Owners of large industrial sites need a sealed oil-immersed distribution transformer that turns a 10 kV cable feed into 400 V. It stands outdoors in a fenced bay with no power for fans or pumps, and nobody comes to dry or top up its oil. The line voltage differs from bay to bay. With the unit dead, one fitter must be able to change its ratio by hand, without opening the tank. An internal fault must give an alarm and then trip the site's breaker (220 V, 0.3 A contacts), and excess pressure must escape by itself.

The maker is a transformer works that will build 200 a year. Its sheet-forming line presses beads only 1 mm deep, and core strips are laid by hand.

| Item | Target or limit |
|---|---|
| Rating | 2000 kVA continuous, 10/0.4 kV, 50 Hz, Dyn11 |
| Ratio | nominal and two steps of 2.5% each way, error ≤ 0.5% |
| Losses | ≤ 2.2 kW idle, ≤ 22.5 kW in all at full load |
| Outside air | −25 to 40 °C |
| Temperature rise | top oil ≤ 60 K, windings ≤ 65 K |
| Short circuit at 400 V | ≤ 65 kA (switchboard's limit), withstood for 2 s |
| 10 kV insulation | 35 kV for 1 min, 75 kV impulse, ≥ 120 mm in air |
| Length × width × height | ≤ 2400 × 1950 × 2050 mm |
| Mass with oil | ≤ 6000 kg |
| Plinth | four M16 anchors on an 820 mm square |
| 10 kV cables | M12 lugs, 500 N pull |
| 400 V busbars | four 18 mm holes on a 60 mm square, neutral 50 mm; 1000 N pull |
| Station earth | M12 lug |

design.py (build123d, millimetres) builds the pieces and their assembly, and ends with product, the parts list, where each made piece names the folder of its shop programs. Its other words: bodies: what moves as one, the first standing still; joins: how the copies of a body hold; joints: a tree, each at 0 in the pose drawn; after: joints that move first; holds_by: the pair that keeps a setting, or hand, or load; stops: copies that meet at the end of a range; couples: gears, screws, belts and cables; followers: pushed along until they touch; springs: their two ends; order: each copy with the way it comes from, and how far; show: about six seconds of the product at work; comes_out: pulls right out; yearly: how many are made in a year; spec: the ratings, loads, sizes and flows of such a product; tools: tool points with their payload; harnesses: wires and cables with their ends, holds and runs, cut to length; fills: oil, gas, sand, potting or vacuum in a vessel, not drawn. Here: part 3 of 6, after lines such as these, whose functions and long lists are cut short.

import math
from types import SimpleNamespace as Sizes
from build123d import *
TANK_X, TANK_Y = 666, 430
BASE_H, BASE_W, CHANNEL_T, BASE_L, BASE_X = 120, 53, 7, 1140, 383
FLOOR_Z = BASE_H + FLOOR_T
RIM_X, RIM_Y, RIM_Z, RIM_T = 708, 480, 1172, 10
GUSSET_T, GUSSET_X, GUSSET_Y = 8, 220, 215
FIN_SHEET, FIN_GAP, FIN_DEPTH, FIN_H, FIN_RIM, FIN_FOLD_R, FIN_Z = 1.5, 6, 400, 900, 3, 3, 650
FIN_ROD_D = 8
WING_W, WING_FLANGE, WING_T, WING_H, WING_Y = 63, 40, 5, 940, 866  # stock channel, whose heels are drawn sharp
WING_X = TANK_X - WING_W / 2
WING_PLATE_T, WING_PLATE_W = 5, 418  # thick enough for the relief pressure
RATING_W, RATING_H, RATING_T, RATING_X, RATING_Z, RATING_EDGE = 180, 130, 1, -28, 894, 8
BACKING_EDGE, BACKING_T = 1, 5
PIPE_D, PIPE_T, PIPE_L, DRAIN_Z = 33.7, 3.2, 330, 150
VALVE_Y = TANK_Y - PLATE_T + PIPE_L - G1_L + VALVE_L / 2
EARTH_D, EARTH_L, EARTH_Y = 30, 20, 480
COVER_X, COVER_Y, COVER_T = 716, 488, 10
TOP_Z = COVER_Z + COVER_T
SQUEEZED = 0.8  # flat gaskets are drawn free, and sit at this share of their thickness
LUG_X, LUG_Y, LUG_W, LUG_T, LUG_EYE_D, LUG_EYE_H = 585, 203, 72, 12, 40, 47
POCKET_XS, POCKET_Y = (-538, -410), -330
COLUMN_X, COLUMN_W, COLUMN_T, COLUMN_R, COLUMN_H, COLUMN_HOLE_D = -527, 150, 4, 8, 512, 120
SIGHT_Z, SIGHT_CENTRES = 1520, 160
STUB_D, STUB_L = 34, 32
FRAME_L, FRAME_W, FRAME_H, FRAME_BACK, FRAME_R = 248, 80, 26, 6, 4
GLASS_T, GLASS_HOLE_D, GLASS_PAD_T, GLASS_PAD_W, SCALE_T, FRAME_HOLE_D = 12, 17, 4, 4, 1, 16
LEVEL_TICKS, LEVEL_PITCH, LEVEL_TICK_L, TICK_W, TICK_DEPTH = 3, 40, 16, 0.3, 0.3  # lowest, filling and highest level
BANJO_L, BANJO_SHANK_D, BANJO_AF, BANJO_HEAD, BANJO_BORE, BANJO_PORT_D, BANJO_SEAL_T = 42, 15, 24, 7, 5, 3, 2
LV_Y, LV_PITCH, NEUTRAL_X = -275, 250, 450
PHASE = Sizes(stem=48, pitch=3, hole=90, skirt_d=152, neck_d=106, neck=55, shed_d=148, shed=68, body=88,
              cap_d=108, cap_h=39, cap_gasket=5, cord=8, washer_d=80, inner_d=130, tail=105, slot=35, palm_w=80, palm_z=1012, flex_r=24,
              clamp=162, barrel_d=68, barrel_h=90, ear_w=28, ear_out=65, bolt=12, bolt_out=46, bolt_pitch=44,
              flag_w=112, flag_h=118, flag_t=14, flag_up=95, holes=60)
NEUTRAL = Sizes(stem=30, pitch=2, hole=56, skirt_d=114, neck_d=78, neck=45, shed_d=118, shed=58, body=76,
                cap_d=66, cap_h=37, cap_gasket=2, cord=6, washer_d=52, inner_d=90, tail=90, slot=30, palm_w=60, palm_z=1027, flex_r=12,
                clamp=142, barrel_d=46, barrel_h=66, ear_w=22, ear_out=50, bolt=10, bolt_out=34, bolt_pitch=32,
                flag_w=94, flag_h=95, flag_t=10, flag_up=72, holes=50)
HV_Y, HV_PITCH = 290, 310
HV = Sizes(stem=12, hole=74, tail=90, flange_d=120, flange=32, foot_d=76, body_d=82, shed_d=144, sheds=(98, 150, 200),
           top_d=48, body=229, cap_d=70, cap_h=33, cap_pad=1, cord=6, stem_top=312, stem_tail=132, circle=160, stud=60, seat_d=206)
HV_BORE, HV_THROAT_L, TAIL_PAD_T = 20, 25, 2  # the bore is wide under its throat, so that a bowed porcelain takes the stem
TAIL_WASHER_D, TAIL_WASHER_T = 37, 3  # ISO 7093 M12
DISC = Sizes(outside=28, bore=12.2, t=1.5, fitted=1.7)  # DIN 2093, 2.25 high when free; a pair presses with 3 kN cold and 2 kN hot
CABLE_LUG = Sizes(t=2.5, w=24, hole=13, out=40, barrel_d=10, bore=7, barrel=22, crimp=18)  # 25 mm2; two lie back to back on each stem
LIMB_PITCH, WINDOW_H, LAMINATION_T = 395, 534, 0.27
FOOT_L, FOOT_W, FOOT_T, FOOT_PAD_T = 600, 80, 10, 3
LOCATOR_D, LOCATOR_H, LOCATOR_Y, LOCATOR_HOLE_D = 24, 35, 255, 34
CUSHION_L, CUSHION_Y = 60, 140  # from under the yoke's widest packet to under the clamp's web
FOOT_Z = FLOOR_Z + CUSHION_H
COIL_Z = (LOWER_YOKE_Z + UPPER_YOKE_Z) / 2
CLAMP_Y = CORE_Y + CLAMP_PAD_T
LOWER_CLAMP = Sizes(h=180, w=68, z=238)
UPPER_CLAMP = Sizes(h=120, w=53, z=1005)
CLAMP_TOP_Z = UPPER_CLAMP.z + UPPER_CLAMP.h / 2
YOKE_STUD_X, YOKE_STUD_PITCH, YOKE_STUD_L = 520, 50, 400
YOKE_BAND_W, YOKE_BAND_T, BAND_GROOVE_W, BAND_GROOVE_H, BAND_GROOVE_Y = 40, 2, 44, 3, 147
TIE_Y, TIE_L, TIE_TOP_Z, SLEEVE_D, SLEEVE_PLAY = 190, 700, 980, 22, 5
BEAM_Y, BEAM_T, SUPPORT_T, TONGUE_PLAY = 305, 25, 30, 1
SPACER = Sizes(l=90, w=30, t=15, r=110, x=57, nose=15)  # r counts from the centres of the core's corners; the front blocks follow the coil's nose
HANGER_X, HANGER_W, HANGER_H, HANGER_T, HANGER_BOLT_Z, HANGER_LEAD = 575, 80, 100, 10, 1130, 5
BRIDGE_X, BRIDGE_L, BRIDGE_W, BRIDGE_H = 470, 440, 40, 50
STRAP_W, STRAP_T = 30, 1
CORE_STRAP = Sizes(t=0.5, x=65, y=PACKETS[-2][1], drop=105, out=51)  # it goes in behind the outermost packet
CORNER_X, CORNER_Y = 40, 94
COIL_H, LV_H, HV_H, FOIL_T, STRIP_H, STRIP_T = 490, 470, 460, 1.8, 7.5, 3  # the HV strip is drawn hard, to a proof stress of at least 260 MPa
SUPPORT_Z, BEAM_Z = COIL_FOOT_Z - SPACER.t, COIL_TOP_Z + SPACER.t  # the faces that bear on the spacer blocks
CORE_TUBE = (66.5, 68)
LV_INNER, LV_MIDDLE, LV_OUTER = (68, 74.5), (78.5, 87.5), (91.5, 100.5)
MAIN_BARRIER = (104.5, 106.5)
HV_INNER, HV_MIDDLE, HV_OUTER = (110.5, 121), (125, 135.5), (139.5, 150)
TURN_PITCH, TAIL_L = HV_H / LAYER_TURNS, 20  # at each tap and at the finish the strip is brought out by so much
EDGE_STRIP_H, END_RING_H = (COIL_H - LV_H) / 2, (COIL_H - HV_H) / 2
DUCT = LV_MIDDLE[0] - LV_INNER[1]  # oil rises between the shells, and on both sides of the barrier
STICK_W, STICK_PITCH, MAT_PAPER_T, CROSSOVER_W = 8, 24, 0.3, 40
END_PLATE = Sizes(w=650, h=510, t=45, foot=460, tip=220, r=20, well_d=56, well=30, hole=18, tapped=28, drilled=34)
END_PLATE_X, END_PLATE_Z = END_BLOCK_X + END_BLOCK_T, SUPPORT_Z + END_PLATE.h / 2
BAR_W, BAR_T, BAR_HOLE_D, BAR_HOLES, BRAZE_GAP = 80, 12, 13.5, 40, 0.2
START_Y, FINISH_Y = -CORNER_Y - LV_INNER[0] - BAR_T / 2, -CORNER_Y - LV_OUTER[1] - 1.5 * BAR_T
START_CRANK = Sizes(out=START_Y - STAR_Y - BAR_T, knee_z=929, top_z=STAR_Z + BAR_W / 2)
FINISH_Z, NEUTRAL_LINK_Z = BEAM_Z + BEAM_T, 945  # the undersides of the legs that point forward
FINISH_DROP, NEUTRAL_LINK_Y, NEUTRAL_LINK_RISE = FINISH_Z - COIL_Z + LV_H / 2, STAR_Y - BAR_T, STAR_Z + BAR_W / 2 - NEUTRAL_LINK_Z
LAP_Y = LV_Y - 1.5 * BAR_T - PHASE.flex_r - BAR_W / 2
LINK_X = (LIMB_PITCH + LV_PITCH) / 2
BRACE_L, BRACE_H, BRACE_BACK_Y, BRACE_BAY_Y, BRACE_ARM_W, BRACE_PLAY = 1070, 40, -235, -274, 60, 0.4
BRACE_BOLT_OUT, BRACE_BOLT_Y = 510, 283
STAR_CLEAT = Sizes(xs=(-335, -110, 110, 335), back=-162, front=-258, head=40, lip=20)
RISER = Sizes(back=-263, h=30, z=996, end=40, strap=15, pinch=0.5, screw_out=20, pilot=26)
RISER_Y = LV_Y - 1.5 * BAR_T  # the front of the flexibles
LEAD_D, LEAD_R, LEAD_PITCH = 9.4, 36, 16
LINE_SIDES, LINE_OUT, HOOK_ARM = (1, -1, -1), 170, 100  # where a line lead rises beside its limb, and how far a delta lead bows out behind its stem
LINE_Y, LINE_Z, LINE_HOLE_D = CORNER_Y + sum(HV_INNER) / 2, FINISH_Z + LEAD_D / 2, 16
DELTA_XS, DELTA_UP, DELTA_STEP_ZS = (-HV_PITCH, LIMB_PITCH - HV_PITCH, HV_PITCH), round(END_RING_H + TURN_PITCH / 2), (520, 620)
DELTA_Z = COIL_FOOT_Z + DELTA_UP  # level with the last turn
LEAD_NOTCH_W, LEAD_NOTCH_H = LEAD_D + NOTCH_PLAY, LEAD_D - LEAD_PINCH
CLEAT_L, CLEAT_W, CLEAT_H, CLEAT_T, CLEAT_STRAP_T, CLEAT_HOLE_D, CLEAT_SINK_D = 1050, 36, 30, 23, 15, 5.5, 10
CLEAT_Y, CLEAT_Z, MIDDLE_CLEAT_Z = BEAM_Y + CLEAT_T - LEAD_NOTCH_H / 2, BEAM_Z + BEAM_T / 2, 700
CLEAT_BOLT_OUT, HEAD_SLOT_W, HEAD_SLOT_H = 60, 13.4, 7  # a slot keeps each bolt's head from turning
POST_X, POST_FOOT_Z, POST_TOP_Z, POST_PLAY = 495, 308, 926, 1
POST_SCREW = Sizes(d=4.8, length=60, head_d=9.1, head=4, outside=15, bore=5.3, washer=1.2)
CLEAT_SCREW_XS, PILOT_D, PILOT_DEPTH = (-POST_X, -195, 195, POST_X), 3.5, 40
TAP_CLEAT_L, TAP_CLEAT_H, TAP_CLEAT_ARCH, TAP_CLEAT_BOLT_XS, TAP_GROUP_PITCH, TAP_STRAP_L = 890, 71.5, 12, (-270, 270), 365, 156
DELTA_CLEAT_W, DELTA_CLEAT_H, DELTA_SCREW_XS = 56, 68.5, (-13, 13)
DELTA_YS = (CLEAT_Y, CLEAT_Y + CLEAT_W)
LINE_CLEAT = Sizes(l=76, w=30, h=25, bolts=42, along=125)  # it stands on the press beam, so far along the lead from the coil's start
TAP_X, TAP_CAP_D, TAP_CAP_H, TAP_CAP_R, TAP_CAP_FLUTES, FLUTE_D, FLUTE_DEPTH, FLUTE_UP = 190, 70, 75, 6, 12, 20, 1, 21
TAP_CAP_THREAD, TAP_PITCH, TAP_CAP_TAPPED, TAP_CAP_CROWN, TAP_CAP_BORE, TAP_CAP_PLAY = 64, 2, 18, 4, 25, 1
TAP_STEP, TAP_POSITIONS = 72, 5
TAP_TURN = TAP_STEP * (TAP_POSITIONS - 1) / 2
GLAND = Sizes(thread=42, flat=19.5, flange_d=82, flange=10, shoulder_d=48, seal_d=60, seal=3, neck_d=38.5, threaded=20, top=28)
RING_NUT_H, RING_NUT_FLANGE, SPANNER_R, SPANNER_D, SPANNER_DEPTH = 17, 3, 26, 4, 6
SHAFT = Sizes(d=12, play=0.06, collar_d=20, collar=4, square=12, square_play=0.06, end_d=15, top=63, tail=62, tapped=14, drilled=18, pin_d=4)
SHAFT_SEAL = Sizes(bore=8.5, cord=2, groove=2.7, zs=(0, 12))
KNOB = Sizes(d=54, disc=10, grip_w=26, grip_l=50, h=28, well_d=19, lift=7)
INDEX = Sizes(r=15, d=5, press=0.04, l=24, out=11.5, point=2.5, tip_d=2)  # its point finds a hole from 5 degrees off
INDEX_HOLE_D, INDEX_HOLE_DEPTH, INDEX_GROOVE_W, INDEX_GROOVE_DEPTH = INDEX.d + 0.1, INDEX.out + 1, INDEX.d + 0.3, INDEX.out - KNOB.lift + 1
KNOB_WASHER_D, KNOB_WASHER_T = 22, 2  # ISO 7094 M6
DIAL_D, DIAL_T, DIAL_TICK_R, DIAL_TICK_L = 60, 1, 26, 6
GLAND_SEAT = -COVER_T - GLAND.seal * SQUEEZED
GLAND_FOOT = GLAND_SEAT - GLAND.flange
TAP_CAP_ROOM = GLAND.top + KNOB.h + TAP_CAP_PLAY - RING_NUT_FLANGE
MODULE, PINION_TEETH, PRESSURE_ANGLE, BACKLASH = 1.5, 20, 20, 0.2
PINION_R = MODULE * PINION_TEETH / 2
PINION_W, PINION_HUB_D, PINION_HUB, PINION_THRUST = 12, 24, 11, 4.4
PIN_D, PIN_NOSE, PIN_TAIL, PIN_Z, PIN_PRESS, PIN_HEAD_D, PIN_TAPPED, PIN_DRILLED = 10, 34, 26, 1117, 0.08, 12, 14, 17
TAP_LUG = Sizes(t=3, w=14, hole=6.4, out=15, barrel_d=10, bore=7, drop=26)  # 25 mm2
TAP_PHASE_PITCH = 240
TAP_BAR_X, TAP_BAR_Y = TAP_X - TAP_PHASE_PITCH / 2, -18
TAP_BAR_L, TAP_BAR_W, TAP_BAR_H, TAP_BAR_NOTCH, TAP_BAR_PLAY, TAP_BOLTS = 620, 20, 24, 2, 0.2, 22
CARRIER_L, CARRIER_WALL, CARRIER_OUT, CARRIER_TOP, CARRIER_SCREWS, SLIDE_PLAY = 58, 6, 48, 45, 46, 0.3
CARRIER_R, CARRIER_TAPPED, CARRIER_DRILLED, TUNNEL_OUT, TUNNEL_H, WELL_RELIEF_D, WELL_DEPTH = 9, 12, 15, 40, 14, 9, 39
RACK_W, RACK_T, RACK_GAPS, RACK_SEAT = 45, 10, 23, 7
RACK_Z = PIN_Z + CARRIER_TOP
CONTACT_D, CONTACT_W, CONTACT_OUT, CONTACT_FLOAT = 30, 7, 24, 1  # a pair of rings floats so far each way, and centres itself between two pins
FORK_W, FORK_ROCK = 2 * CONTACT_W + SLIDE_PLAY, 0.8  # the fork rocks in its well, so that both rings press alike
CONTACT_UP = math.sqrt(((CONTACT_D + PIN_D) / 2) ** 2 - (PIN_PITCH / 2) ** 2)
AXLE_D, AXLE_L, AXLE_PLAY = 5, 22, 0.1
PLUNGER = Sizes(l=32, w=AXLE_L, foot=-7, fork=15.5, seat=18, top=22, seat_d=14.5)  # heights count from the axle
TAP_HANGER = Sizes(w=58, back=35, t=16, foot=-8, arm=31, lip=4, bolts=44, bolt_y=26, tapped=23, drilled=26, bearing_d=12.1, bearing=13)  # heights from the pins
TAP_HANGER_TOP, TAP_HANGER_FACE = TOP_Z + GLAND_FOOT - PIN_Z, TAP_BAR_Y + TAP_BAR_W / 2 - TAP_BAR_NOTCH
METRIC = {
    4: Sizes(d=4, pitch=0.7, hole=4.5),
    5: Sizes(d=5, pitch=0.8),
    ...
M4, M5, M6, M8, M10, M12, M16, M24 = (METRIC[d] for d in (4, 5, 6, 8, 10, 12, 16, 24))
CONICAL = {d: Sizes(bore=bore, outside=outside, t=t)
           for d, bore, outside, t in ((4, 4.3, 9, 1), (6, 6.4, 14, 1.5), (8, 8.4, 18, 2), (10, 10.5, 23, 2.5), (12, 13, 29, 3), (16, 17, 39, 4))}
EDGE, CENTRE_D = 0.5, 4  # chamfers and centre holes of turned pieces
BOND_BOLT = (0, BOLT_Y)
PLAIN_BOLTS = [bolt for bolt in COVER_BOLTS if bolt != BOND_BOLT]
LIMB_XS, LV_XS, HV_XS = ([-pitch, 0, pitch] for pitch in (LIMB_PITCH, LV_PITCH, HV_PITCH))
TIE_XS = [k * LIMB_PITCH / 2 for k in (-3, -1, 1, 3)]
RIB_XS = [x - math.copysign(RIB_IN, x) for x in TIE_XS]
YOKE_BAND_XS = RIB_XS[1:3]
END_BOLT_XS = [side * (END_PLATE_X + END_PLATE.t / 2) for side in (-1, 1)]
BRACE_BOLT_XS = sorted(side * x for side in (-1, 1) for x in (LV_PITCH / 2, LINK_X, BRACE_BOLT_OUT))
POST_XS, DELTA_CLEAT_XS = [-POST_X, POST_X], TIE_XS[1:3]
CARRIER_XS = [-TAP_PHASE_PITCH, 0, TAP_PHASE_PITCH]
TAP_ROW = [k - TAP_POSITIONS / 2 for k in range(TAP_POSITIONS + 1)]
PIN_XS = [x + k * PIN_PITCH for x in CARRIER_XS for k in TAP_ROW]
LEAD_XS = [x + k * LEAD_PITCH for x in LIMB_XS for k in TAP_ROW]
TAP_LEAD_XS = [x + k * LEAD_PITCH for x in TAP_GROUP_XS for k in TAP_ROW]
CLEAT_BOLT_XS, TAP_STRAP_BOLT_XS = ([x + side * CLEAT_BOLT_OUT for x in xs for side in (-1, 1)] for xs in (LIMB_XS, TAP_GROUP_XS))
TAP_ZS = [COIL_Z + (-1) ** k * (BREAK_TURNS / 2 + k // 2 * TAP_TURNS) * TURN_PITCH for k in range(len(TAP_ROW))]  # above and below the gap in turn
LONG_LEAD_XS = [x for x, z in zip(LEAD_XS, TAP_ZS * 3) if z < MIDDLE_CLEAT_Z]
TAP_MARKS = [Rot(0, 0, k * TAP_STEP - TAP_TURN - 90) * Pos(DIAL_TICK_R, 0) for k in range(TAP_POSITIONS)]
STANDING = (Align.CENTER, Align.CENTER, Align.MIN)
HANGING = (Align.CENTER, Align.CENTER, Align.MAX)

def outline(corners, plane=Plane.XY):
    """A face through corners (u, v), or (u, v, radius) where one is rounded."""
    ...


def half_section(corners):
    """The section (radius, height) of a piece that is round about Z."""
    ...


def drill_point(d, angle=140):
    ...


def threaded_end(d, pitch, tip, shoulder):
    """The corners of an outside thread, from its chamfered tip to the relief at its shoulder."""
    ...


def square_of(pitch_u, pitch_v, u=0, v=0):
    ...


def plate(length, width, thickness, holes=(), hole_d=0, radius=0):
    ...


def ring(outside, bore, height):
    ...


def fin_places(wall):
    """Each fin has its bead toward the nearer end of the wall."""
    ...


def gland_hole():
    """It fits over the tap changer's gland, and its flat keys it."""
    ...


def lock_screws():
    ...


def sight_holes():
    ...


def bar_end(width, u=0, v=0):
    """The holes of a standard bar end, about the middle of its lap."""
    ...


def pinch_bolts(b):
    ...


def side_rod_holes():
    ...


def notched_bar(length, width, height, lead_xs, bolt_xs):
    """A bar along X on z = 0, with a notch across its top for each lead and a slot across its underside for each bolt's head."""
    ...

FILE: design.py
def make_lead_cleat():
    """It is screwed to the edge of the rear press beam, at its ends through the posts, and carries the tap leads and the delta leads."""
    with BuildPart() as cleat:
        add(notched_bar(CLEAT_L, CLEAT_H, CLEAT_T, [*LEAD_XS, *DELTA_XS], CLEAT_BOLT_XS))
        with Locations(*[(x, 0, CLEAT_T) for x in CLEAT_SCREW_XS[1:3]]):
            CounterSinkHole(CLEAT_HOLE_D / 2, CLEAT_SINK_D / 2, counter_sink_angle=90)
        with Locations(*[(x, 0) for x in POST_XS]):
            Hole(CLEAT_HOLE_D / 2)
    return cleat.part


def make_middle_cleat():
    """It is bolted to the posts, and keeps the long leads apart and off the side rods."""
    return notched_bar(CLEAT_L, CLEAT_H, CLEAT_T, [*LONG_LEAD_XS, *DELTA_XS], CLEAT_BOLT_XS + POST_XS)


def make_lead_strap():
    """It shuts the notches of the lead cleat or the middle cleat, and lies between the posts."""
    return plate(2 * (POST_X - POST_PLAY) - CLEAT_W, CLEAT_H, CLEAT_STRAP_T, [(x, 0) for x in CLEAT_BOLT_XS], M8.hole)


def post_levels():
    """Along a post from its lower end: the screw into the coil support, the middle cleat and the lead cleat."""
    return [z - POST_FOOT_Z for z in (SUPPORT_Z - SUPPORT_T / 2, MIDDLE_CLEAT_Z, CLEAT_Z)]


def make_cleat_post():
    """It lies along X, with its face for the beams on z = 0. The wide hole in its foot lets it sink with the press beam when the coils are retightened."""
    foot, middle, head = post_levels()
    with BuildPart() as post:
        Box(POST_TOP_Z - POST_FOOT_Z, CLEAT_W, CLEAT_W, align=(Align.MIN, Align.CENTER, Align.MIN))
        with Locations((middle, 0), (head, 0)):
            Box(CLEAT_H + POST_PLAY, CLEAT_W, CLEAT_T, align=STANDING, mode=Mode.SUBTRACT)
        with Locations((foot, 0), (middle, 0)):
            Hole(M8.hole / 2)
        with Locations((head, 0, CLEAT_W)):
            CounterSinkHole(CLEAT_HOLE_D / 2, CLEAT_SINK_D / 2, counter_sink_angle=90)
    return post.part


def make_post_washer():
    return ring(POST_SCREW.outside, POST_SCREW.bore, POST_SCREW.washer)


def make_post_screw():
    s = POST_SCREW
    with BuildPart() as screw:
        revolve(half_section([(0, -s.length), (s.d / 2, s.d - s.length), (s.d / 2, 0), (s.head_d / 2, 0), (s.head_d / 2, s.head, s.head / 2), (0, s.head)]), Axis.Z)
    return screw.part


def make_tap_cleat():
    """It stands on the rear upper clamp, and keeps the tap leads apart and clear of the steel."""
    with BuildPart() as cleat:
        add(notched_bar(TAP_CLEAT_L, CLEAT_W, TAP_CLEAT_H, TAP_LEAD_XS, TAP_STRAP_BOLT_XS))
        with Locations(*[(x, 0) for x in TAP_CLEAT_BOLT_XS]):
            Hole(M12.hole / 2)
        with Locations(*[(x, 0) for x in YOKE_BAND_XS]):
            Box(BAND_GROOVE_W, CLEAT_W, TAP_CLEAT_ARCH, align=STANDING, mode=Mode.SUBTRACT)
    return cleat.part


def make_tap_strap():
    return plate(TAP_STRAP_L, CLEAT_W, CLEAT_STRAP_T, [(-CLEAT_BOLT_OUT, 0), (CLEAT_BOLT_OUT, 0)], M8.hole)


def delta_notches():
    return [y - BEAM_Y - CLEAT_W for y in DELTA_YS]


def make_delta_cleat():
    """It is screwed to the edge of the rear coil support, which lies toward -x, and carries the two delta leads that pass between two coils."""
    with BuildPart() as cleat:
        add(notched_bar(2 * CLEAT_W, DELTA_CLEAT_W, DELTA_CLEAT_H, delta_notches(), [0]))
        with Locations(Plane.YZ.offset(CLEAT_W)), Locations(*[(y, SUPPORT_T / 2) for y in DELTA_SCREW_XS]):
            CounterSinkHole(CLEAT_HOLE_D / 2, CLEAT_SINK_D / 2, counter_sink_angle=90)
    return cleat.part


def make_delta_strap():
    return plate(2 * CLEAT_W, DELTA_CLEAT_W, CLEAT_STRAP_T, [(0, 0)], M8.hole)


def line_cleat_places():
    """Each stands across a line lead, on its slanted way from the coil's start to under the bushings."""
    return [Pos(x, LINE_Y) * Rot(0, 0, -side * math.degrees(math.atan2(LINE_OUT, HV_Y - LINE_Y))) * Pos(0, LINE_CLEAT.along)
            for x, side in zip(LIMB_XS, LINE_SIDES)]


def line_cleat_bolts():
    return [tuple((place * Pos(side * LINE_CLEAT.bolts / 2, 0)).position)[:2] for place in line_cleat_places() for side in (-1, 1)]


def make_line_cleat():
    """A saddle that clamps a line lead on the press beam, so that no pull reaches the coil's first turn."""
    c = LINE_CLEAT
    with BuildPart() as cleat:
        add(plate(c.l, c.w, c.h, [(-c.bolts / 2, 0), (c.bolts / 2, 0)], M8.hole))
        Box(LEAD_NOTCH_W, c.w, LEAD_NOTCH_H, align=STANDING, mode=Mode.SUBTRACT)
    return cleat.part

# Coils

def coil_section(radii, bars):
    """A ring round the limb; its front stands out by the lead bars that it is wound over."""
    nose = bars * BAR_T
    with BuildSketch() as section, Locations((0, -nose / 2)):
        for radius, mode in ((radii[1], Mode.ADD), (radii[0], Mode.SUBTRACT)):
            RectangleRounded(2 * (CORNER_X + radius), 2 * (CORNER_Y + radius) + nose, radius, mode=mode)
    return section.sketch


def coil_layer(radii, height, bars):
    with BuildPart() as layer:
        extrude(coil_section(radii, bars), height / 2, both=True)
    return layer.part


def lv_crossover(shell):
    """The room that the foil takes where it climbs from that shell over the duct, at the front."""
    with BuildPart() as room, Locations((0, -CORNER_Y - BAR_T - shell[1] - DUCT / 2)):
        Box(CROSSOVER_W, DUCT, LV_H)
    return room.part


def hv_crossover(shell):
    """The same for the strip, at the rear: at the foot of the inner shell, and at the top of the middle one."""
    way = -1 if shell is HV_INNER else 1
    with BuildPart() as room, Locations((0, CORNER_Y + shell[1] + DUCT / 2, way * (HV_H - STRIP_H) / 2)):
        Box(CROSSOVER_W, DUCT, STRIP_H)
    return room.part


def ducted_winding(shells, height, bars, crossover):
    """One unbroken conductor, wound on over the mat of each duct."""
    with BuildPart() as winding:
        for shell in shells:
            add(coil_layer(shell, height, bars))
        for shell in shells[:-1]:
            add(crossover(shell))
    return winding.part


def duct_mat(shell, bars, crossover=None):
    """Pressboard sticks, glued on paper and wound in on that shell. They stop short of the coil's ends, where the oil runs round the spacer blocks."""
    duct = coil_section((shell[1], shell[1] + DUCT), bars)
    path = duct.face().inner_wires()[0]
    count, front = int(path.length / STICK_PITCH), path.param_at_point((0, -CORNER_Y - bars * BAR_T - shell[1]))
    steps = [(front + k / count) % 1 for k in range(count)]
    with BuildPart() as oil:
        add(coil_layer((shell[1] + MAT_PAPER_T, shell[1] + 2 * DUCT), COIL_H, bars))
        with Locations(*[Plane(path @ step, path % step).location for step in steps]):
            Box(STICK_W, 5 * DUCT, HV_H, mode=Mode.SUBTRACT)
    with BuildPart() as mat:
        extrude(duct, COIL_H / 2, both=True)
        add(oil.part, mode=Mode.SUBTRACT)
        if crossover:
            add(crossover(shell), mode=Mode.SUBTRACT)
    return mat.part


def make_core_tube():
    return coil_layer(CORE_TUBE, COIL_H, 0)


def make_lv_winding():
    return ducted_winding((LV_INNER, LV_MIDDLE, LV_OUTER), LV_H, 1, lv_crossover)


def make_lv_mat(shell):
    return duct_mat(shell, 1, lv_crossover)


def make_edge_strip(shell):
    """Paper, wound in beside the foil's edge, so that the beams press on it and not on copper."""
    return coil_layer(shell, EDGE_STRIP_H, 1)


def make_gap_mat(shell):
    return duct_mat(shell, 2)


def make_main_barrier():
    return coil_layer(MAIN_BARRIER, COIL_H, 2)


def make_hv_winding():
    """At the rear the strip is brought out as a doubled loop for each tap, and singly at the finish. The leads are brazed to these tails."""
    outward = (Align.CENTER, Align.MIN, Align.CENTER)
    with BuildPart() as winding:
        add(ducted_winding((HV_INNER, HV_MIDDLE, HV_OUTER), HV_H, 2, hv_crossover))
        with Locations((0, CORNER_Y + HV_OUTER[1] - STRIP_T, -COIL_Z)):
            with Locations(*[(k * LEAD_PITCH, 0, z) for k, z in zip(TAP_ROW, TAP_ZS)]):
                Box(2 * STRIP_T, STRIP_T + TAIL_L, STRIP_H, align=outward)
            with Locations((0, 0, DELTA_Z)):
                Box(STRIP_T, STRIP_T + TAIL_L, STRIP_H, align=outward)
    return winding.part


def make_hv_mat(shell):
    return duct_mat(shell, 2, hv_crossover)


def make_inner_end_ring():
    """A hole wider than the ring parts it at the rear, where the line lead comes up through the upper one."""
    with BuildPart() as end_ring:
        add(coil_layer(HV_INNER, END_RING_H, 2))
        with Locations((0, LINE_Y)):
            Hole(LINE_HOLE_D / 2)
    return end_ring.part


def make_middle_end_ring():
    return coil_layer(HV_MIDDLE, END_RING_H, 2)


def make_outer_end_ring():
    return coil_layer(HV_OUTER, END_RING_H, 2)


# LV bars

def make_start_bar():
    """It is welded along the foil's end, and goes up from the coil's foot, out under the clamp, and up again."""
    half, out, knee, top = BAR_T / 2, START_CRANK.out, START_CRANK.knee_z - COIL_Z, START_CRANK.top_z - COIL_Z
    with BuildPart() as bar:
        extrude(outline([(half, -LV_H / 2), (half, knee + half, 2 * BAR_T), (half - out, knee + half, BAR_T), (half - out, top), (-half - out, top),
                         (-half - out, knee - half, 2 * BAR_T), (-half, knee - half, BAR_T), (-half, -LV_H / 2)], Plane.YZ), BAR_W / 2, both=True)
    return bar.part


def angle_bar(width, y, rise, radius):
    """A bar that is bent once, with that inner radius. Its upright leg stands on the Z axis, which will be at y, and ends at that height;
    its flat leg lies on z = 0 and ends in the row of laps."""
    half, tip = BAR_T / 2, LAP_Y - BAR_W / 2 - y
    inside, outside = (BAR_T, 0) if rise > 0 else (0, BAR_T)
    with BuildPart() as bar:
        extrude(outline([(half, rise), (half, outside, radius + BAR_T), (tip, outside), (tip, inside), (-half, inside, radius), (-half, rise)], Plane.YZ),
                width / 2, both=True)
    return bar.part


def lapped_angle_bar(width, y, rise, radius):
    with BuildPart() as bar:
        add(angle_bar(width, y, rise, radius))
        with Locations(*bar_end(width, 0, LAP_Y - y)):
            Hole(BAR_HOLE_D / 2)
    return bar.part


def make_finish_bar():
    """It is welded along the foil's end, and comes forward on the press beam."""
    return lapped_angle_bar(BAR_W, FINISH_Y, -FINISH_DROP, BAR_T)


def make_star_bar():
    with BuildPart() as bar:
        with BuildSketch(), Locations((-LIMB_PITCH - BAR_W / 2, 0)):
            Rectangle(LIMB_PITCH + NEUTRAL_X + (BAR_W + NEUTRAL.palm_w) / 2, BAR_W, align=(Align.MIN, Align.CENTER))
        extrude(amount=BAR_T / 2, both=True)
    return bar.part


def make_outer_link():
    """It has a lap at each end, and between them a hole for the bolt that holds it to the brace."""
    span = LIMB_PITCH - LV_PITCH
    return plate(span + BAR_W, BAR_W, BAR_T, [*bar_end(BAR_W, -span / 2), (0, 0), *bar_end(BAR_W, span / 2)], BAR_HOLE_D)


def make_neutral_link():
    return lapped_angle_bar(NEUTRAL.palm_w, NEUTRAL_LINK_Y, NEUTRAL_LINK_RISE, BAR_T)


def flexible_sizes(b, foot_z):
    return b.palm_w, LV_Y - BAR_T, b.palm_z + BAR_W - foot_z, b.flex_r


def make_flexible(b, foot_z):
    """Copper foils, welded solid only at the two laps. It rises from a bar at that height to a bushing's palm, and keeps their movement off the porcelain."""
    with BuildPart() as flexible:
        add(lapped_angle_bar(*flexible_sizes(b, foot_z)))
        with Locations(Plane.XZ), Locations(*bar_end(b.palm_w, 0, b.palm_z + BAR_W / 2 - foot_z)):
            Hole(BAR_HOLE_D / 2)
    return flexible.part


# Tap changer

def index_holes():
    return [(INDEX.r * math.sin(angle), -INDEX.r * math.cos(angle)) for angle in (math.radians(k * TAP_STEP - TAP_TURN) for k in range(TAP_POSITIONS))]


def tap_hanger_bolts():
    return [(side * TAP_HANGER.bolts / 2, TAP_HANGER.bolt_y) for side in (-1, 1)]


def make_tap_gland():
    """Its shoulder is drawn up against the cover, metal to metal, and so sets the squeeze of the gasket round it."""
    bore, recess, neck, flange, foot = SHAFT.d / 2, SHAFT.collar_d / 2 + 0.5, GLAND.neck_d / 2, GLAND.flange_d / 2, GLAND_FOOT
    with BuildPart() as gland:
        revolve(half_section([(bore, foot), (flange - EDGE, foot), (flange, foot + EDGE), (flange, GLAND_SEAT), (GLAND.shoulder_d / 2, GLAND_SEAT),
                              (GLAND.shoulder_d / 2, -COVER_T), (GLAND.thread / 2, -COVER_T),
                              (GLAND.thread / 2, GLAND.threaded), (neck, GLAND.threaded + GLAND.thread / 2 - neck), (neck, GLAND.top), (recess, GLAND.top),
                              (recess, GLAND.top - SHAFT.collar), (bore + 0.7, GLAND.top - SHAFT.collar), (bore, GLAND.top - SHAFT.collar - 2)]), Axis.Z)
        # The flat that keys it in the cover
        with Locations((0, GLAND.flat, -COVER_T)):
            Box(GLAND.thread, GLAND.thread, 2 * GLAND.top, align=(Align.CENTER, Align.MIN, Align.MIN), mode=Mode.SUBTRACT)
        # The lifted pin runs in a groove, whose ends stop it; it drops into one hole for each tap
        with BuildSketch(Plane.XY.offset(GLAND.top)):
            with BuildLine(mode=Mode.PRIVATE) as path:
                CenterArc((0, 0), INDEX.r, -90 - TAP_TURN, 2 * TAP_TURN)
            SlotArc(path.wire(), INDEX_GROOVE_W)
        extrude(amount=-INDEX_GROOVE_DEPTH, mode=Mode.SUBTRACT)
        with Locations((0, 0, GLAND.top)), Locations(*index_holes()):
            Hole(INDEX_HOLE_D / 2, INDEX_HOLE_DEPTH)
        with Locations(*tap_hanger_bolts()):
            Hole(M6.d / 2)
    return gland.part


def make_gland_gasket():
    return ring(GLAND.seal_d, GLAND.shoulder_d + 0.5, GLAND.seal)


def make_gland_nut():
    """Two lock screws pin it to the cover, so that the cap can't undo it."""
    bore, flange = GLAND.thread / 2, TAP_CAP_D / 2
    with BuildPart() as nut:
        revolve(half_section([(bore, RING_NUT_H), *threaded_end(TAP_CAP_THREAD, TAP_PITCH, RING_NUT_H, RING_NUT_FLANGE), (flange, RING_NUT_FLANGE),
                              (flange, 0), (bore, 0)]), Axis.Z)
        with Locations((0, 0, RING_NUT_H)), PolarLocations(SPANNER_R, 2):
            Hole(SPANNER_D / 2, SPANNER_DEPTH)
        with Locations(*lock_screws()):
            Hole(M5.d / 2)
    return nut.part


def make_tap_dial():
    """The knob points at one tick for each tap."""
    with BuildPart() as dial:
        Cylinder(DIAL_D / 2, DIAL_T, align=STANDING)
        extrude(gland_hole(), DIAL_T, mode=Mode.SUBTRACT)
        with Locations((0, 0, DIAL_T)), Locations(*TAP_MARKS):
            Box(DIAL_TICK_L, TICK_W, TICK_DEPTH, align=HANGING, mode=Mode.SUBTRACT)
    return dial.part


def flute_centres():
    return [tuple(place.position)[:2] for place in PolarLocations((TAP_CAP_D + FLUTE_D) / 2 - FLUTE_DEPTH, TAP_CAP_FLUTES).local_locations]


def make_tap_cap():
    """Its inner shoulder meets a knob that has not dropped into a tap, and then it stands off its seat."""
    flutes = flute_centres()
    with BuildPart() as cap:
        Cylinder(TAP_CAP_D / 2, TAP_CAP_H, align=STANDING)
        fillet(cap.edges().sort_by(Axis.Z)[-1], TAP_CAP_R)
        with Locations(Plane.YX):
            CounterBoreHole((TAP_CAP_THREAD - TAP_PITCH) / 2, TAP_CAP_THREAD / 2, TAP_CAP_TAPPED, TAP_CAP_ROOM)
            Hole(TAP_CAP_BORE / 2, TAP_CAP_H - TAP_CAP_CROWN)
        with Locations((0, 0, FLUTE_UP)), Locations(*flutes):
            Cylinder(FLUTE_D / 2, TAP_CAP_H, align=STANDING, mode=Mode.SUBTRACT)
    return cap.part


def cross_pin_z():
    return RACK_Z + (RACK_T - PINION_W - PINION_HUB) / 2


def make_tap_shaft():
    journal, collar, end, seat = (SHAFT.d - SHAFT.play) / 2, SHAFT.collar_d / 2, SHAFT.end_d / 2, GLAND.top - SHAFT.collar
    with BuildPart() as shaft:
        revolve(half_section([(0, drill_point(CENTRE_D, 60) - SHAFT.tail), (CENTRE_D / 2, -SHAFT.tail), (journal - 1, -SHAFT.tail), (journal, 2 - SHAFT.tail),
                              (journal, seat), (collar, seat), (collar, GLAND.top), (end, GLAND.top), (end, SHAFT.top - EDGE), (end - EDGE, SHAFT.top),
                              (0, SHAFT.top)]), Axis.Z)
        with Locations(*[(0, 0, z - SHAFT_SEAL.groove / 2) for z in SHAFT_SEAL.zs]):
            add(ring(SHAFT.collar_d, SHAFT_SEAL.bore, SHAFT_SEAL.groove), mode=Mode.SUBTRACT)
        with BuildSketch(Plane.XY.offset(GLAND.top)):
            Circle(collar)
            Rectangle(*[SHAFT.square - SHAFT.square_play] * 2, mode=Mode.SUBTRACT)
        extrude(amount=SHAFT.top, mode=Mode.SUBTRACT)
        with Locations((0, 0, SHAFT.top)):
            CounterBoreHole((M6.d - M6.pitch) / 2, M6.d / 2, SHAFT.tapped, SHAFT.drilled)
        with Locations(Plane.YZ.shift_origin((0, 0, cross_pin_z() - TOP_Z))):
            Hole(SHAFT.pin_d / 2)
    return shaft.part


def make_tap_knob():
    w, l = KNOB.grip_w / 2, KNOB.grip_l / 2
    with BuildPart() as knob:
        Cylinder(KNOB.d / 2, KNOB.disc, align=STANDING)
        extrude(outline([(0, -l - 2, 2), (w, -w, 6), (w, l - 2, 8), (-w, l - 2, 8), (-w, -w, 6)]), KNOB.h)
        with Locations((0, 0, KNOB.disc)):
            Cylinder(KNOB.well_d / 2, KNOB.h, align=STANDING, mode=Mode.SUBTRACT)
        Box(SHAFT.square, SHAFT.square, KNOB.h, align=STANDING, mode=Mode.SUBTRACT)
        with Locations((0, -INDEX.r)):
            Hole(INDEX.d / 2)
    return knob.part


def make_index_pin():
    shank, seat = INDEX.d / 2, (INDEX.d + INDEX.press) / 2
    with BuildPart() as pin:
        revolve(half_section([(0, 0), (INDEX.tip_d / 2, 0), (shank, INDEX.point), (shank, INDEX.out), (seat, INDEX.out + EDGE),
                              (seat, INDEX.l - EDGE), (seat - EDGE, INDEX.l), (0, INDEX.l)]), Axis.Z)
    return pin.part


def make_knob_washer():
    return ring(KNOB_WASHER_D, M6.hole, KNOB_WASHER_T)


def tooth_gap():
    """The involute gap after the tooth that points along +x."""
    pressure = math.radians(PRESSURE_ANGLE)
    base, root, tip = PINION_R * math.cos(pressure), PINION_R - 1.25 * MODULE, PINION_R + 1.25 * MODULE

    def flank(radius, side):
        roll = math.acos(min(base / radius, 1))
        half = (math.pi * MODULE / 2 + BACKLASH) / (2 * PINION_R) + math.tan(roll) - roll - math.tan(pressure) + pressure
        angle = math.pi / PINION_TEETH + side * half
        return radius * math.cos(angle), radius * math.sin(angle)

    with BuildSketch() as gap:
        with BuildLine():
            for side in (-1, 1):
                Spline(*[flank(base + (tip - base) * k / 5, side) for k in range(6)])
            Polyline(flank(base, -1), flank(root, -1), flank(root, 1), flank(base, 1))
            Line(flank(tip, -1), flank(tip, 1))
        make_face()
    return gap.sketch


def make_tap_pinion():
    gap = tooth_gap()
    with BuildPart() as pinion:
        with BuildSketch():
            Circle(PINION_R + MODULE)
            with PolarLocations(0, PINION_TEETH):
                add(gap, mode=Mode.SUBTRACT)
        extrude(amount=PINION_W)
        with Locations((0, 0, -PINION_HUB)):
            Cylinder(PINION_HUB_D / 2, PINION_HUB + PINION_W + PINION_THRUST, align=STANDING)
        chamfer(pinion.edges().group_by(Axis.Z)[0] + pinion.edges().group_by(Axis.Z)[-1], EDGE)
        Hole(SHAFT.d / 2)
        with Locations(Plane.YZ.shift_origin((0, 0, -PINION_HUB / 2))):
            Hole(SHAFT.pin_d / 2)
    return pinion.part


def rack_seats():
    return [(x, TAP_BAR_Y - CONTACT_OUT + PINION_R) for x in CARRIER_XS]


def rack_screws():
    return [(x + side * CARRIER_SCREWS / 2, y) for x, y in rack_seats() for side in (-1, 1)]


def make_tap_rack():
    """Its pitch line is the X axis."""
    half, slope, root = (math.pi * MODULE / 2 + BACKLASH) / 2, math.tan(math.radians(PRESSURE_ANGLE)), 1.25 * MODULE
    with BuildPart() as rack:
        with BuildSketch():
            with Locations((0, MODULE)):
                Rectangle(2 * TAP_PHASE_PITCH + CARRIER_L, RACK_W, align=(Align.CENTER, Align.MAX))
            with Locations((TAP_X - TAP_BAR_X, 0)), GridLocations(math.pi * MODULE, 0, RACK_GAPS, 1):
                Polygon((root * slope - half, -root), (half - root * slope, -root), (half + MODULE * slope, MODULE), (-half - MODULE * slope, MODULE),
                        align=None, mode=Mode.SUBTRACT)
            with Locations(*rack_screws()):
                Circle(M4.hole / 2, mode=Mode.SUBTRACT)
        extrude(amount=RACK_T)
        with Locations(*rack_seats()):
            Cylinder(PLUNGER.seat_d / 2, RACK_SEAT, align=STANDING, mode=Mode.SUBTRACT)
    return rack.part


def tap_bolt_xs(middle=0):
    return [middle + side * TAP_BOLTS / 2 for side in (-1, 1)]


def make_tap_bar():
    """The notch in its back fits the hanger, and so places the pins from the shaft."""
    with BuildPart() as bar:
        Box(TAP_BAR_L, TAP_BAR_W, TAP_BAR_H)
        with Locations(Plane.ZX.offset(TAP_BAR_W / 2)):
            with Locations(*[(0, x) for x in PIN_XS]):
                CounterSinkHole(PIN_D / 2, PIN_D / 2 + EDGE, counter_sink_angle=90)
            with Locations(*[(0, x) for x in tap_bolt_xs(TAP_X - TAP_BAR_X)]):
                Hole(M6.hole / 2)
        with Locations((TAP_X - TAP_BAR_X, TAP_BAR_W / 2)):
            Box(TAP_HANGER.w + TAP_BAR_PLAY, 2 * TAP_BAR_NOTCH, TAP_BAR_H, mode=Mode.SUBTRACT)
    return bar.part


def make_tap_pin():
    """Its knurled middle is pressed into the bar up to the head, onto which the tap lead's lug is bolted."""
    slip, press, head, face = PIN_D / 2 - 0.01, (PIN_D + PIN_PRESS) / 2, PIN_HEAD_D / 2, TAP_BAR_W / 2
    with BuildPart() as pin:
        revolve(half_section([(0, -PIN_NOSE), (slip, -PIN_NOSE, 1), (slip, -face), (press, 1 - face),
                              (press, face), (head, face), (head, PIN_TAIL), (0, PIN_TAIL)]), Axis.Z)
        with Locations((0, 0, PIN_TAIL)):
            CounterBoreHole((M6.d - M6.pitch) / 2, M6.d / 2, PIN_TAPPED, PIN_DRILLED)
    return pin.part


def make_tap_lug():
    c = TAP_LUG
    with BuildPart() as lug:
        with BuildSketch():
            SlotCenterPoint((0, c.out / 2), (0, 0), c.w)
            Circle(c.hole / 2, mode=Mode.SUBTRACT)
        extrude(amount=c.t)
        with Locations((0, c.out, -c.drop)):
            Cylinder(c.barrel_d / 2, c.drop, align=STANDING)
            Cylinder(c.bore / 2, c.drop / 2, align=STANDING, mode=Mode.SUBTRACT)
    return lug.part


def carrier_outline(plane=Plane.XY):
    w, h = TAP_BAR_W / 2 + CARRIER_WALL, TAP_BAR_H / 2 + CARRIER_WALL
    return outline([(-CARRIER_OUT, -h), (w, -h), (w, h), (0, h, CARRIER_R), (0, CARRIER_TOP), (-CARRIER_OUT, CARRIER_TOP)], plane)


def contact_well(plane=Plane.XY):
    """The plunger slides in it; its corners are relieved for the cutter."""
    length, width = PLUNGER.l + 2 * CONTACT_FLOAT, PLUNGER.w + FORK_ROCK
    with BuildSketch(plane) as sketch:
        Rectangle(length, width)
        with GridLocations(length - WELL_RELIEF_D, 0, 2, 1):
            SlotCenterToCenter(width, WELL_RELIEF_D, rotation=90)
    return sketch.sketch


def make_contact_carrier():
    """It hooks round the bar, and the pins pass through its tunnel."""
    with BuildPart() as carrier:
        extrude(carrier_outline(Plane.YZ), CARRIER_L / 2, both=True)
        with BuildSketch(Plane.YZ):
            Rectangle(TAP_BAR_W + SLIDE_PLAY, TAP_BAR_H + SLIDE_PLAY)
            SlotOverall(2 * TUNNEL_OUT, TUNNEL_H)
        extrude(amount=CARRIER_L, both=True, mode=Mode.SUBTRACT)
        extrude(contact_well(Plane((0, -CONTACT_OUT, CARRIER_TOP))), -WELL_DEPTH, mode=Mode.SUBTRACT)
        with Locations((0, -CONTACT_OUT, CARRIER_TOP)), GridLocations(CARRIER_SCREWS, 0, 2, 1):
            CounterBoreHole((M4.d - M4.pitch) / 2, M4.d / 2, CARRIER_TAPPED, CARRIER_DRILLED)
    return carrier.part


def make_contact_ring():
    with BuildPart() as contact:
        Cylinder(CONTACT_D / 2, CONTACT_W)
        chamfer(contact.edges().filter_by(GeomType.CIRCLE), 0.5)
        Hole((AXLE_D + AXLE_PLAY) / 2)
    return contact.part


def make_contact_plunger():
    """A fork, in which two contact rings turn side by side on one axle as they roll over the pins. The axle is on the origin."""
    p = PLUNGER
    with BuildPart() as plunger:
        with Locations((0, 0, p.foot)):
            Box(p.l, p.w, p.top - p.foot, align=STANDING)
            Box(p.l, FORK_W, p.fork - p.foot, align=STANDING, mode=Mode.SUBTRACT)
        with Locations(Plane.XZ):
            Hole(AXLE_D / 2)
        with Locations((0, 0, p.top)):
            Hole(p.seat_d / 2, p.top - p.seat)
    return plunger.part


def make_tap_hanger():
    """It is bolted under the gland. Its arm bears the shaft's tail and has a rebate for the bar, so that one piece sets the mesh of rack and pinion."""
    h, face, ledge = TAP_HANGER, TAP_HANGER_FACE, TAP_BAR_H / 2
    with BuildPart() as hanger:
        extrude(outline([(face, h.foot), (h.back, h.foot), (h.back, TAP_HANGER_TOP), (h.back - h.t, TAP_HANGER_TOP), (h.back - h.t, h.arm),
                         (face - h.lip, h.arm), (face - h.lip, ledge), (face, ledge)], Plane.YZ), h.w / 2, both=True)
        with Locations(*tap_hanger_bolts()):
            Hole(M6.hole / 2)
        with Locations((0, 0, h.arm)):
            Hole(h.bearing_d / 2, h.bearing)
        with Locations(Plane.XZ.offset(-face)), Locations(*[(x, 0) for x in tap_bolt_xs()]):
            CounterBoreHole((M6.d - M6.pitch) / 2, M6.d / 2, h.tapped, h.drilled)
    return hanger.part


# Places

UPRIGHT = Rot(90, 0, 0)  # stands a plate up, its thickness toward -y
BACKWARD = Rot(-90, 0, 0)  # lays an axis toward +y
SIDEWAYS = Rot(0, 90, 0)  # lays an axis toward +x
EDGEWISE = Rot(0, 0, -90) * UPRIGHT  # stands a plate up, its first axis toward -y
OVER, ABOUT = Rot(180, 0, 0), Rot(0, 0, 180)
BOTH = [Location(), ABOUT]
LONG_SIDES = [turn * Pos(0, -TANK_Y, 0) for turn in BOTH]  # front and rear; -y is outward
END_SIDES = [Rot(0, 0, angle) * Pos(0, -TANK_X, 0) for angle in (90, 270)]  # right and left
WING_ROOTS = [side * Pos(x, 0, FIN_Z) for side in LONG_SIDES for x in (-WING_X, WING_X)]
WING_PLATES = [root * Pos(way * (WING_W + WING_PLATE_T) / 2, -WING_PLATE_W / 2, 0) for root, way in zip(WING_ROOTS, (1, -1, 1, -1))]
GUSSETS = [side * Pos(way * u, 0, RIM_Z) for sides, u in ((LONG_SIDES, GUSSET_X), (END_SIDES, GUSSET_Y)) for side in sides for way in (-1, 1)]
PHASES = [Pos(x, LV_Y, TOP_Z) for x in LV_XS]
NEUTRALS = [Pos(NEUTRAL_X, LV_Y, TOP_Z)]
HV_BUSHINGS = [Pos(x, HV_Y, TOP_Z) for x in HV_XS]
CLAWS = [place * Rot(0, 0, angle) * Pos(HV.circle / 2, 0, 0) for place in HV_BUSHINGS for angle in (30, 150, 270)]
COILS = [Pos(x, 0, COIL_Z) for x in LIMB_XS]
TIE_RODS = [Pos(x, y, 0) for y in (TIE_Y, -TIE_Y) for x in TIE_XS]
RIBS = [turn * Pos(x, CLAMP_Y + CHANNEL_T, 0) * ABOUT for turn in BOTH for x in RIB_XS]
POCKETS = [Pos(x, POCKET_Y, TOP_Z) for x in POCKET_XS]
SIGHT = Pos(COLUMN_X, -COLUMN_W / 2, SIGHT_Z) * UPRIGHT
SIGHT_PORTS = [SIGHT * Pos(*hole) for hole in sight_holes()]
RATING = Pos(RATING_X, -TANK_Y - FIN_DEPTH - BACKING_T, RATING_Z) * UPRIGHT
EARTHS = [turn * Pos(BASE_X + CHANNEL_T, EARTH_Y, BASE_H / 2) * SIDEWAYS for turn in BOTH]
DRAIN = Pos(0, VALVE_Y, DRAIN_Z) * UPRIGHT
TAP_HEAD = Pos(TAP_X, 0, TOP_Z)
TAP_BAR = Pos(TAP_BAR_X, TAP_BAR_Y, PIN_Z)
RACK = Pos(TAP_BAR_X, -PINION_R, RACK_Z)
CONTACTS = [TAP_BAR * Pos(x, -CONTACT_OUT, CONTACT_UP) for x in CARRIER_XS]
CONTACT_RINGS = [place * Pos(0, side * (CONTACT_W + SLIDE_PLAY / 3) / 2, 0) for place in CONTACTS for side in (-1, 1)]
TAP_LUGS = [TAP_BAR * Pos(x, PIN_TAIL + TAP_LUG.t, 0) for x in PIN_XS]
END_PLATES = [Pos(0, -BAR_T, END_PLATE_Z) * Rot(0, angle, 0) * Pos(-END_PLATE_X, 0, 0) * EDGEWISE for angle in (0, 180)]
SIDE_RODS = [END_PLATES[0] * Pos(*hole) for hole in side_rod_holes()]
RISER_CLEAT = Pos(0, RISER_Y, RISER.z)
LEAD_CLEAT, MIDDLE_CLEAT = (Pos(0, BEAM_Y, z) * BACKWARD for z in (CLEAT_Z, MIDDLE_CLEAT_Z))
TAP_CLEAT = Pos(0, TIE_Y, CLAMP_TOP_Z)
DELTA_CLEATS = [Pos(x, BEAM_Y + CLEAT_W, SUPPORT_Z - SUPPORT_T) * Rot(0, 0, 90) for x in DELTA_CLEAT_XS]
POSTS = [Pos(x, BEAM_Y, POST_FOOT_Z) * BACKWARD * Rot(0, 0, -90) for x in POST_XS]
POST_FEET, _, POST_HEADS = ([post * Pos(x, 0, CLEAT_W) for post in POSTS] for x in post_levels())
CLEAT_SCREWS = [LEAD_CLEAT * Pos(x, 0, CLEAT_T) for x in CLEAT_SCREW_XS[1:3]] + POST_HEADS

FRAME_OUT = STUB_L + BANJO_SEAL_T * SQUEEZED
GLASS_OUT = FRAME_OUT + FRAME_BACK + GLASS_PAD_T * SQUEEZED
HV_CAP_TOP = HV.body + HV.cap_pad + HV.cap_h
CLAMP_FOOT_Z = CLAMP_TOP_Z - UPPER_CLAMP.h
# Along each HV stem: where the two disc springs meet, where the two lugs meet, and nuts and washers from the bottom up
HV_DISCS_UP = -HV.tail - TAIL_PAD_T - TAIL_WASHER_T - DISC.fitted
HV_LUG_UP = HV_DISCS_UP - DISC.fitted - M12.nut - CABLE_LUG.t
HV_NUTS = [HV_LUG_UP - CABLE_LUG.t - CONICAL[12].t - M12.nut, HV_LUG_UP + CABLE_LUG.t, HV_CAP_TOP + M12.washer, HV_CAP_TOP + 3 * M12.washer + M12.nut]
HV_WASHERS = [HV_CAP_TOP, HV_NUTS[2] + M12.nut, HV_NUTS[3] - M12.washer]
# Along each tie rod: under the lower clamp's flange, on the press beam, and on top of the upper clamp's flange
TIE_WASHERS = [SUPPORT_Z - SUPPORT_T - CHANNEL_T - M16.washer, BEAM_Z + BEAM_T, CLAMP_FOOT_Z + CHANNEL_T]

TIE_NUTS = [TIE_WASHERS[0] - M16.nut, TIE_WASHERS[1] + M16.washer, CLAMP_FOOT_Z - M16.nut, TIE_WASHERS[2] + M16.washer]
TIE_LOCK_NUTS = [TIE_NUTS[0] - M16.thin_nut, TIE_NUTS[1] + M16.nut]


def up(height):
    return Pos(0, 0, height)


def on_seat(height, free):
    """Where a flat gasket that is drawn free begins, when it sits squeezed on a face at that height."""
    return up(height - free * (1 - SQUEEZED) / 2)


def bolted(d, grip, faces, washer=None):
    """Bolts, washers and nuts through that grip; each face is the place on the work under a head."""
    washer = washer or METRIC[d].washer
    return Sizes(bolts=[face * up(washer) for face in faces], washers=faces + [face * up(-grip - washer) for face in faces],
                 nuts=[face * up(-grip - washer - METRIC[d].nut) for face in faces], faces=faces)


def sprung(d, grip, faces):
    return bolted(d, grip, faces, CONICAL[d].t)


def pinch(b, places):
    return bolted(b.bolt, b.ear_w, [place * Pos(-b.ear_w / 2, y, b.clamp + z) * ABOUT * SIDEWAYS for place in places for y, z in pinch_bolts(b)])


def strapped(*rows):
    """The glass-epoxy bolts and nuts of cleats; a row has the cleat's place, the bolts' places along it, and the height of the nuts' seat."""
    seats = [(cleat * Pos(x, 0), top) for cleat, xs, top in rows for x in xs]
    return Sizes(bolts=[seat * up(HEAD_SLOT_H) * OVER * Rot(0, 0, 90) for seat, _ in seats], nuts=[seat * up(top) for seat, top in seats])


def fin_stays(sides, wall):
    return [side * up(FIN_Z) * ABOUT * place * Pos(FIN_GAP / 2, FIN_DEPTH / 2) * EDGEWISE for side in sides for place in fin_places(wall)]


def fin_rods(sides, wall):
    tip, edge = FIN_DEPTH + FIN_ROD_D / 2, (FIN_H - FIN_ROD_D) / 2
    return [side * Pos(0, -out, FIN_Z + way * height) * SIDEWAYS for side in sides
            for way in (1, -1) for out, height in ((tip, edge), (wall.inner_rod, edge + FIN_ROD_D))]


def spacer_places():
    """Round one limb: on the middle of both flat sides, on the four corners, and on both sides of the leads at front and rear."""
    spokes = [(side * CORNER_X, 0, 90 - side * 90) for side in (-1, 1)]
    for y, way in ((CORNER_Y, 1), (-CORNER_Y - SPACER.nose, -1)):
        spokes += [(side * x, y, way * (90 - side * slant)) for x, slant in ((CORNER_X, 45), (SPACER.x, 0)) for side in (-1, 1)]
    return [Pos(x, y) * Rot(0, 0, angle) * Pos(SPACER.r, 0) for x, y, angle in spokes]


SPACERS = [Pos(x, 0) * place for x in LIMB_XS for place in spacer_places()]
EDGE_STRIPS = [coil * up(way * (LV_H + EDGE_STRIP_H) / 2) for coil in COILS for way in (-1, 1)]
END_RINGS = [coil * up(way * (HV_H + END_RING_H) / 2) for coil in COILS for way in (-1, 1)]
COVER_JOINT = bolted(12, TOP_Z - RIM_Z, [Pos(x, y, TOP_Z) for x, y in PLAIN_BOLTS])
BOND_JOINT = bolted(12, TOP_Z - RIM_Z + 2 * STRAP_T, [Pos(*BOND_BOLT, TOP_Z + STRAP_T)])
PHASE_PINCH, NEUTRAL_PINCH = pinch(PHASE, PHASES), pinch(NEUTRAL, NEUTRALS)
YOKE_JOINT = bolted(16, 2 * (CLAMP_Y + CHANNEL_T), [Pos(x, -CLAMP_Y - CHANNEL_T, z) * UPRIGHT for clamp in (LOWER_CLAMP, UPPER_CLAMP)
                                                    for x, z in square_of(2 * YOKE_STUD_X, YOKE_STUD_PITCH, 0, clamp.z)])
BRIDGE_JOINT = sprung(12, BRIDGE_H + CHANNEL_T, [Pos(x, y, CLAMP_TOP_Z + BRIDGE_H) for x, y in square_of(2 * BRIDGE_X, 2 * TIE_Y)])
TAP_CLEAT_JOINT = sprung(12, TAP_CLEAT_H + CHANNEL_T, [Pos(x, TIE_Y, CLAMP_TOP_Z + TAP_CLEAT_H) for x in TAP_CLEAT_BOLT_XS])
SHORT_CLEAT_JOINT = strapped(*[(cleat, CLEAT_BOLT_XS, CLEAT_T + CLEAT_STRAP_T) for cleat in (LEAD_CLEAT, MIDDLE_CLEAT)], (MIDDLE_CLEAT, POST_XS, CLEAT_W))
LONG_CLEAT_JOINT = strapped((TAP_CLEAT, TAP_STRAP_BOLT_XS, TAP_CLEAT_H + CLEAT_STRAP_T), *[(cleat, [0], DELTA_CLEAT_H + CLEAT_STRAP_T) for cleat in DELTA_CLEATS])
LINE_CLEAT_SEATS = [Pos(x, y, BEAM_Z) for x, y in line_cleat_bolts()]
# On each HV stem the line lead's lug points along the tank, and under it the delta lead's lug to the rear
LINE_LUGS = [place * up(HV_LUG_UP) * Rot(0, 0, 90 - 90 * side) for place, side in zip(HV_BUSHINGS, LINE_SIDES)]
DELTA_LUGS = [place * up(HV_LUG_UP) * Rot(0, 0, 90) * OVER for place in HV_BUSHINGS]
STRAP_JOINT = sprung(8, CORE_STRAP.t + CHANNEL_T, [Pos(CORE_STRAP.x, -TIE_Y, CLAMP_TOP_Z + CORE_STRAP.t)])
FEET = [Pos(x, 0, FOOT_Z) for x in LIMB_XS]
FOOT_SEATS = [foot * Pos(0, y, FOOT_T + CHANNEL_T) for y in (-TIE_Y, TIE_Y) for foot in FEET]
LOCATORS = [Pos(x, y, FLOOR_Z) for x, y in square_of(2 * LIMB_PITCH, 2 * LOCATOR_Y)]
CUSHIONS = [Pos(x, y, FLOOR_Z) for x, y in square_of(2 * LIMB_PITCH, 2 * CUSHION_Y)]
SIDE_SEATS = [place * Pos(*hole, END_PLATE.t - END_PLATE.well) for place in END_PLATES for hole in side_rod_holes()]
END_BOLT_SEATS = [Pos(x, y, SUPPORT_Z - SUPPORT_T - CHANNEL_T) * OVER for y in (-TIE_Y, TIE_Y) for x in END_BOLT_XS]
BRACE_JOINT = sprung(12, BEAM_T + BRACE_H, [Pos(x, -BRACE_BOLT_Y, BEAM_Z) * OVER for x in BRACE_BOLT_XS])
LINK_JOINT = sprung(12, BAR_T + BRACE_H, [Pos(x, LAP_Y, FINISH_Z - BAR_T) * OVER for x in (-LINK_X, LINK_X)])
STAR_CLEAT_JOINT = sprung(12, STAR_CLEAT.head + CHANNEL_T, [Pos(x, -TIE_Y, CLAMP_TOP_Z + STAR_CLEAT.head) for x in STAR_CLEAT.xs])
RACK_SEATS = [RACK * Pos(x, y, RACK_T) for x, y in rack_screws()]
HANGERS = [turn * Pos(x, -LUG_Y + LUG_T / 2, 0) for turn in BOTH for x in (-HANGER_X, HANGER_X)]
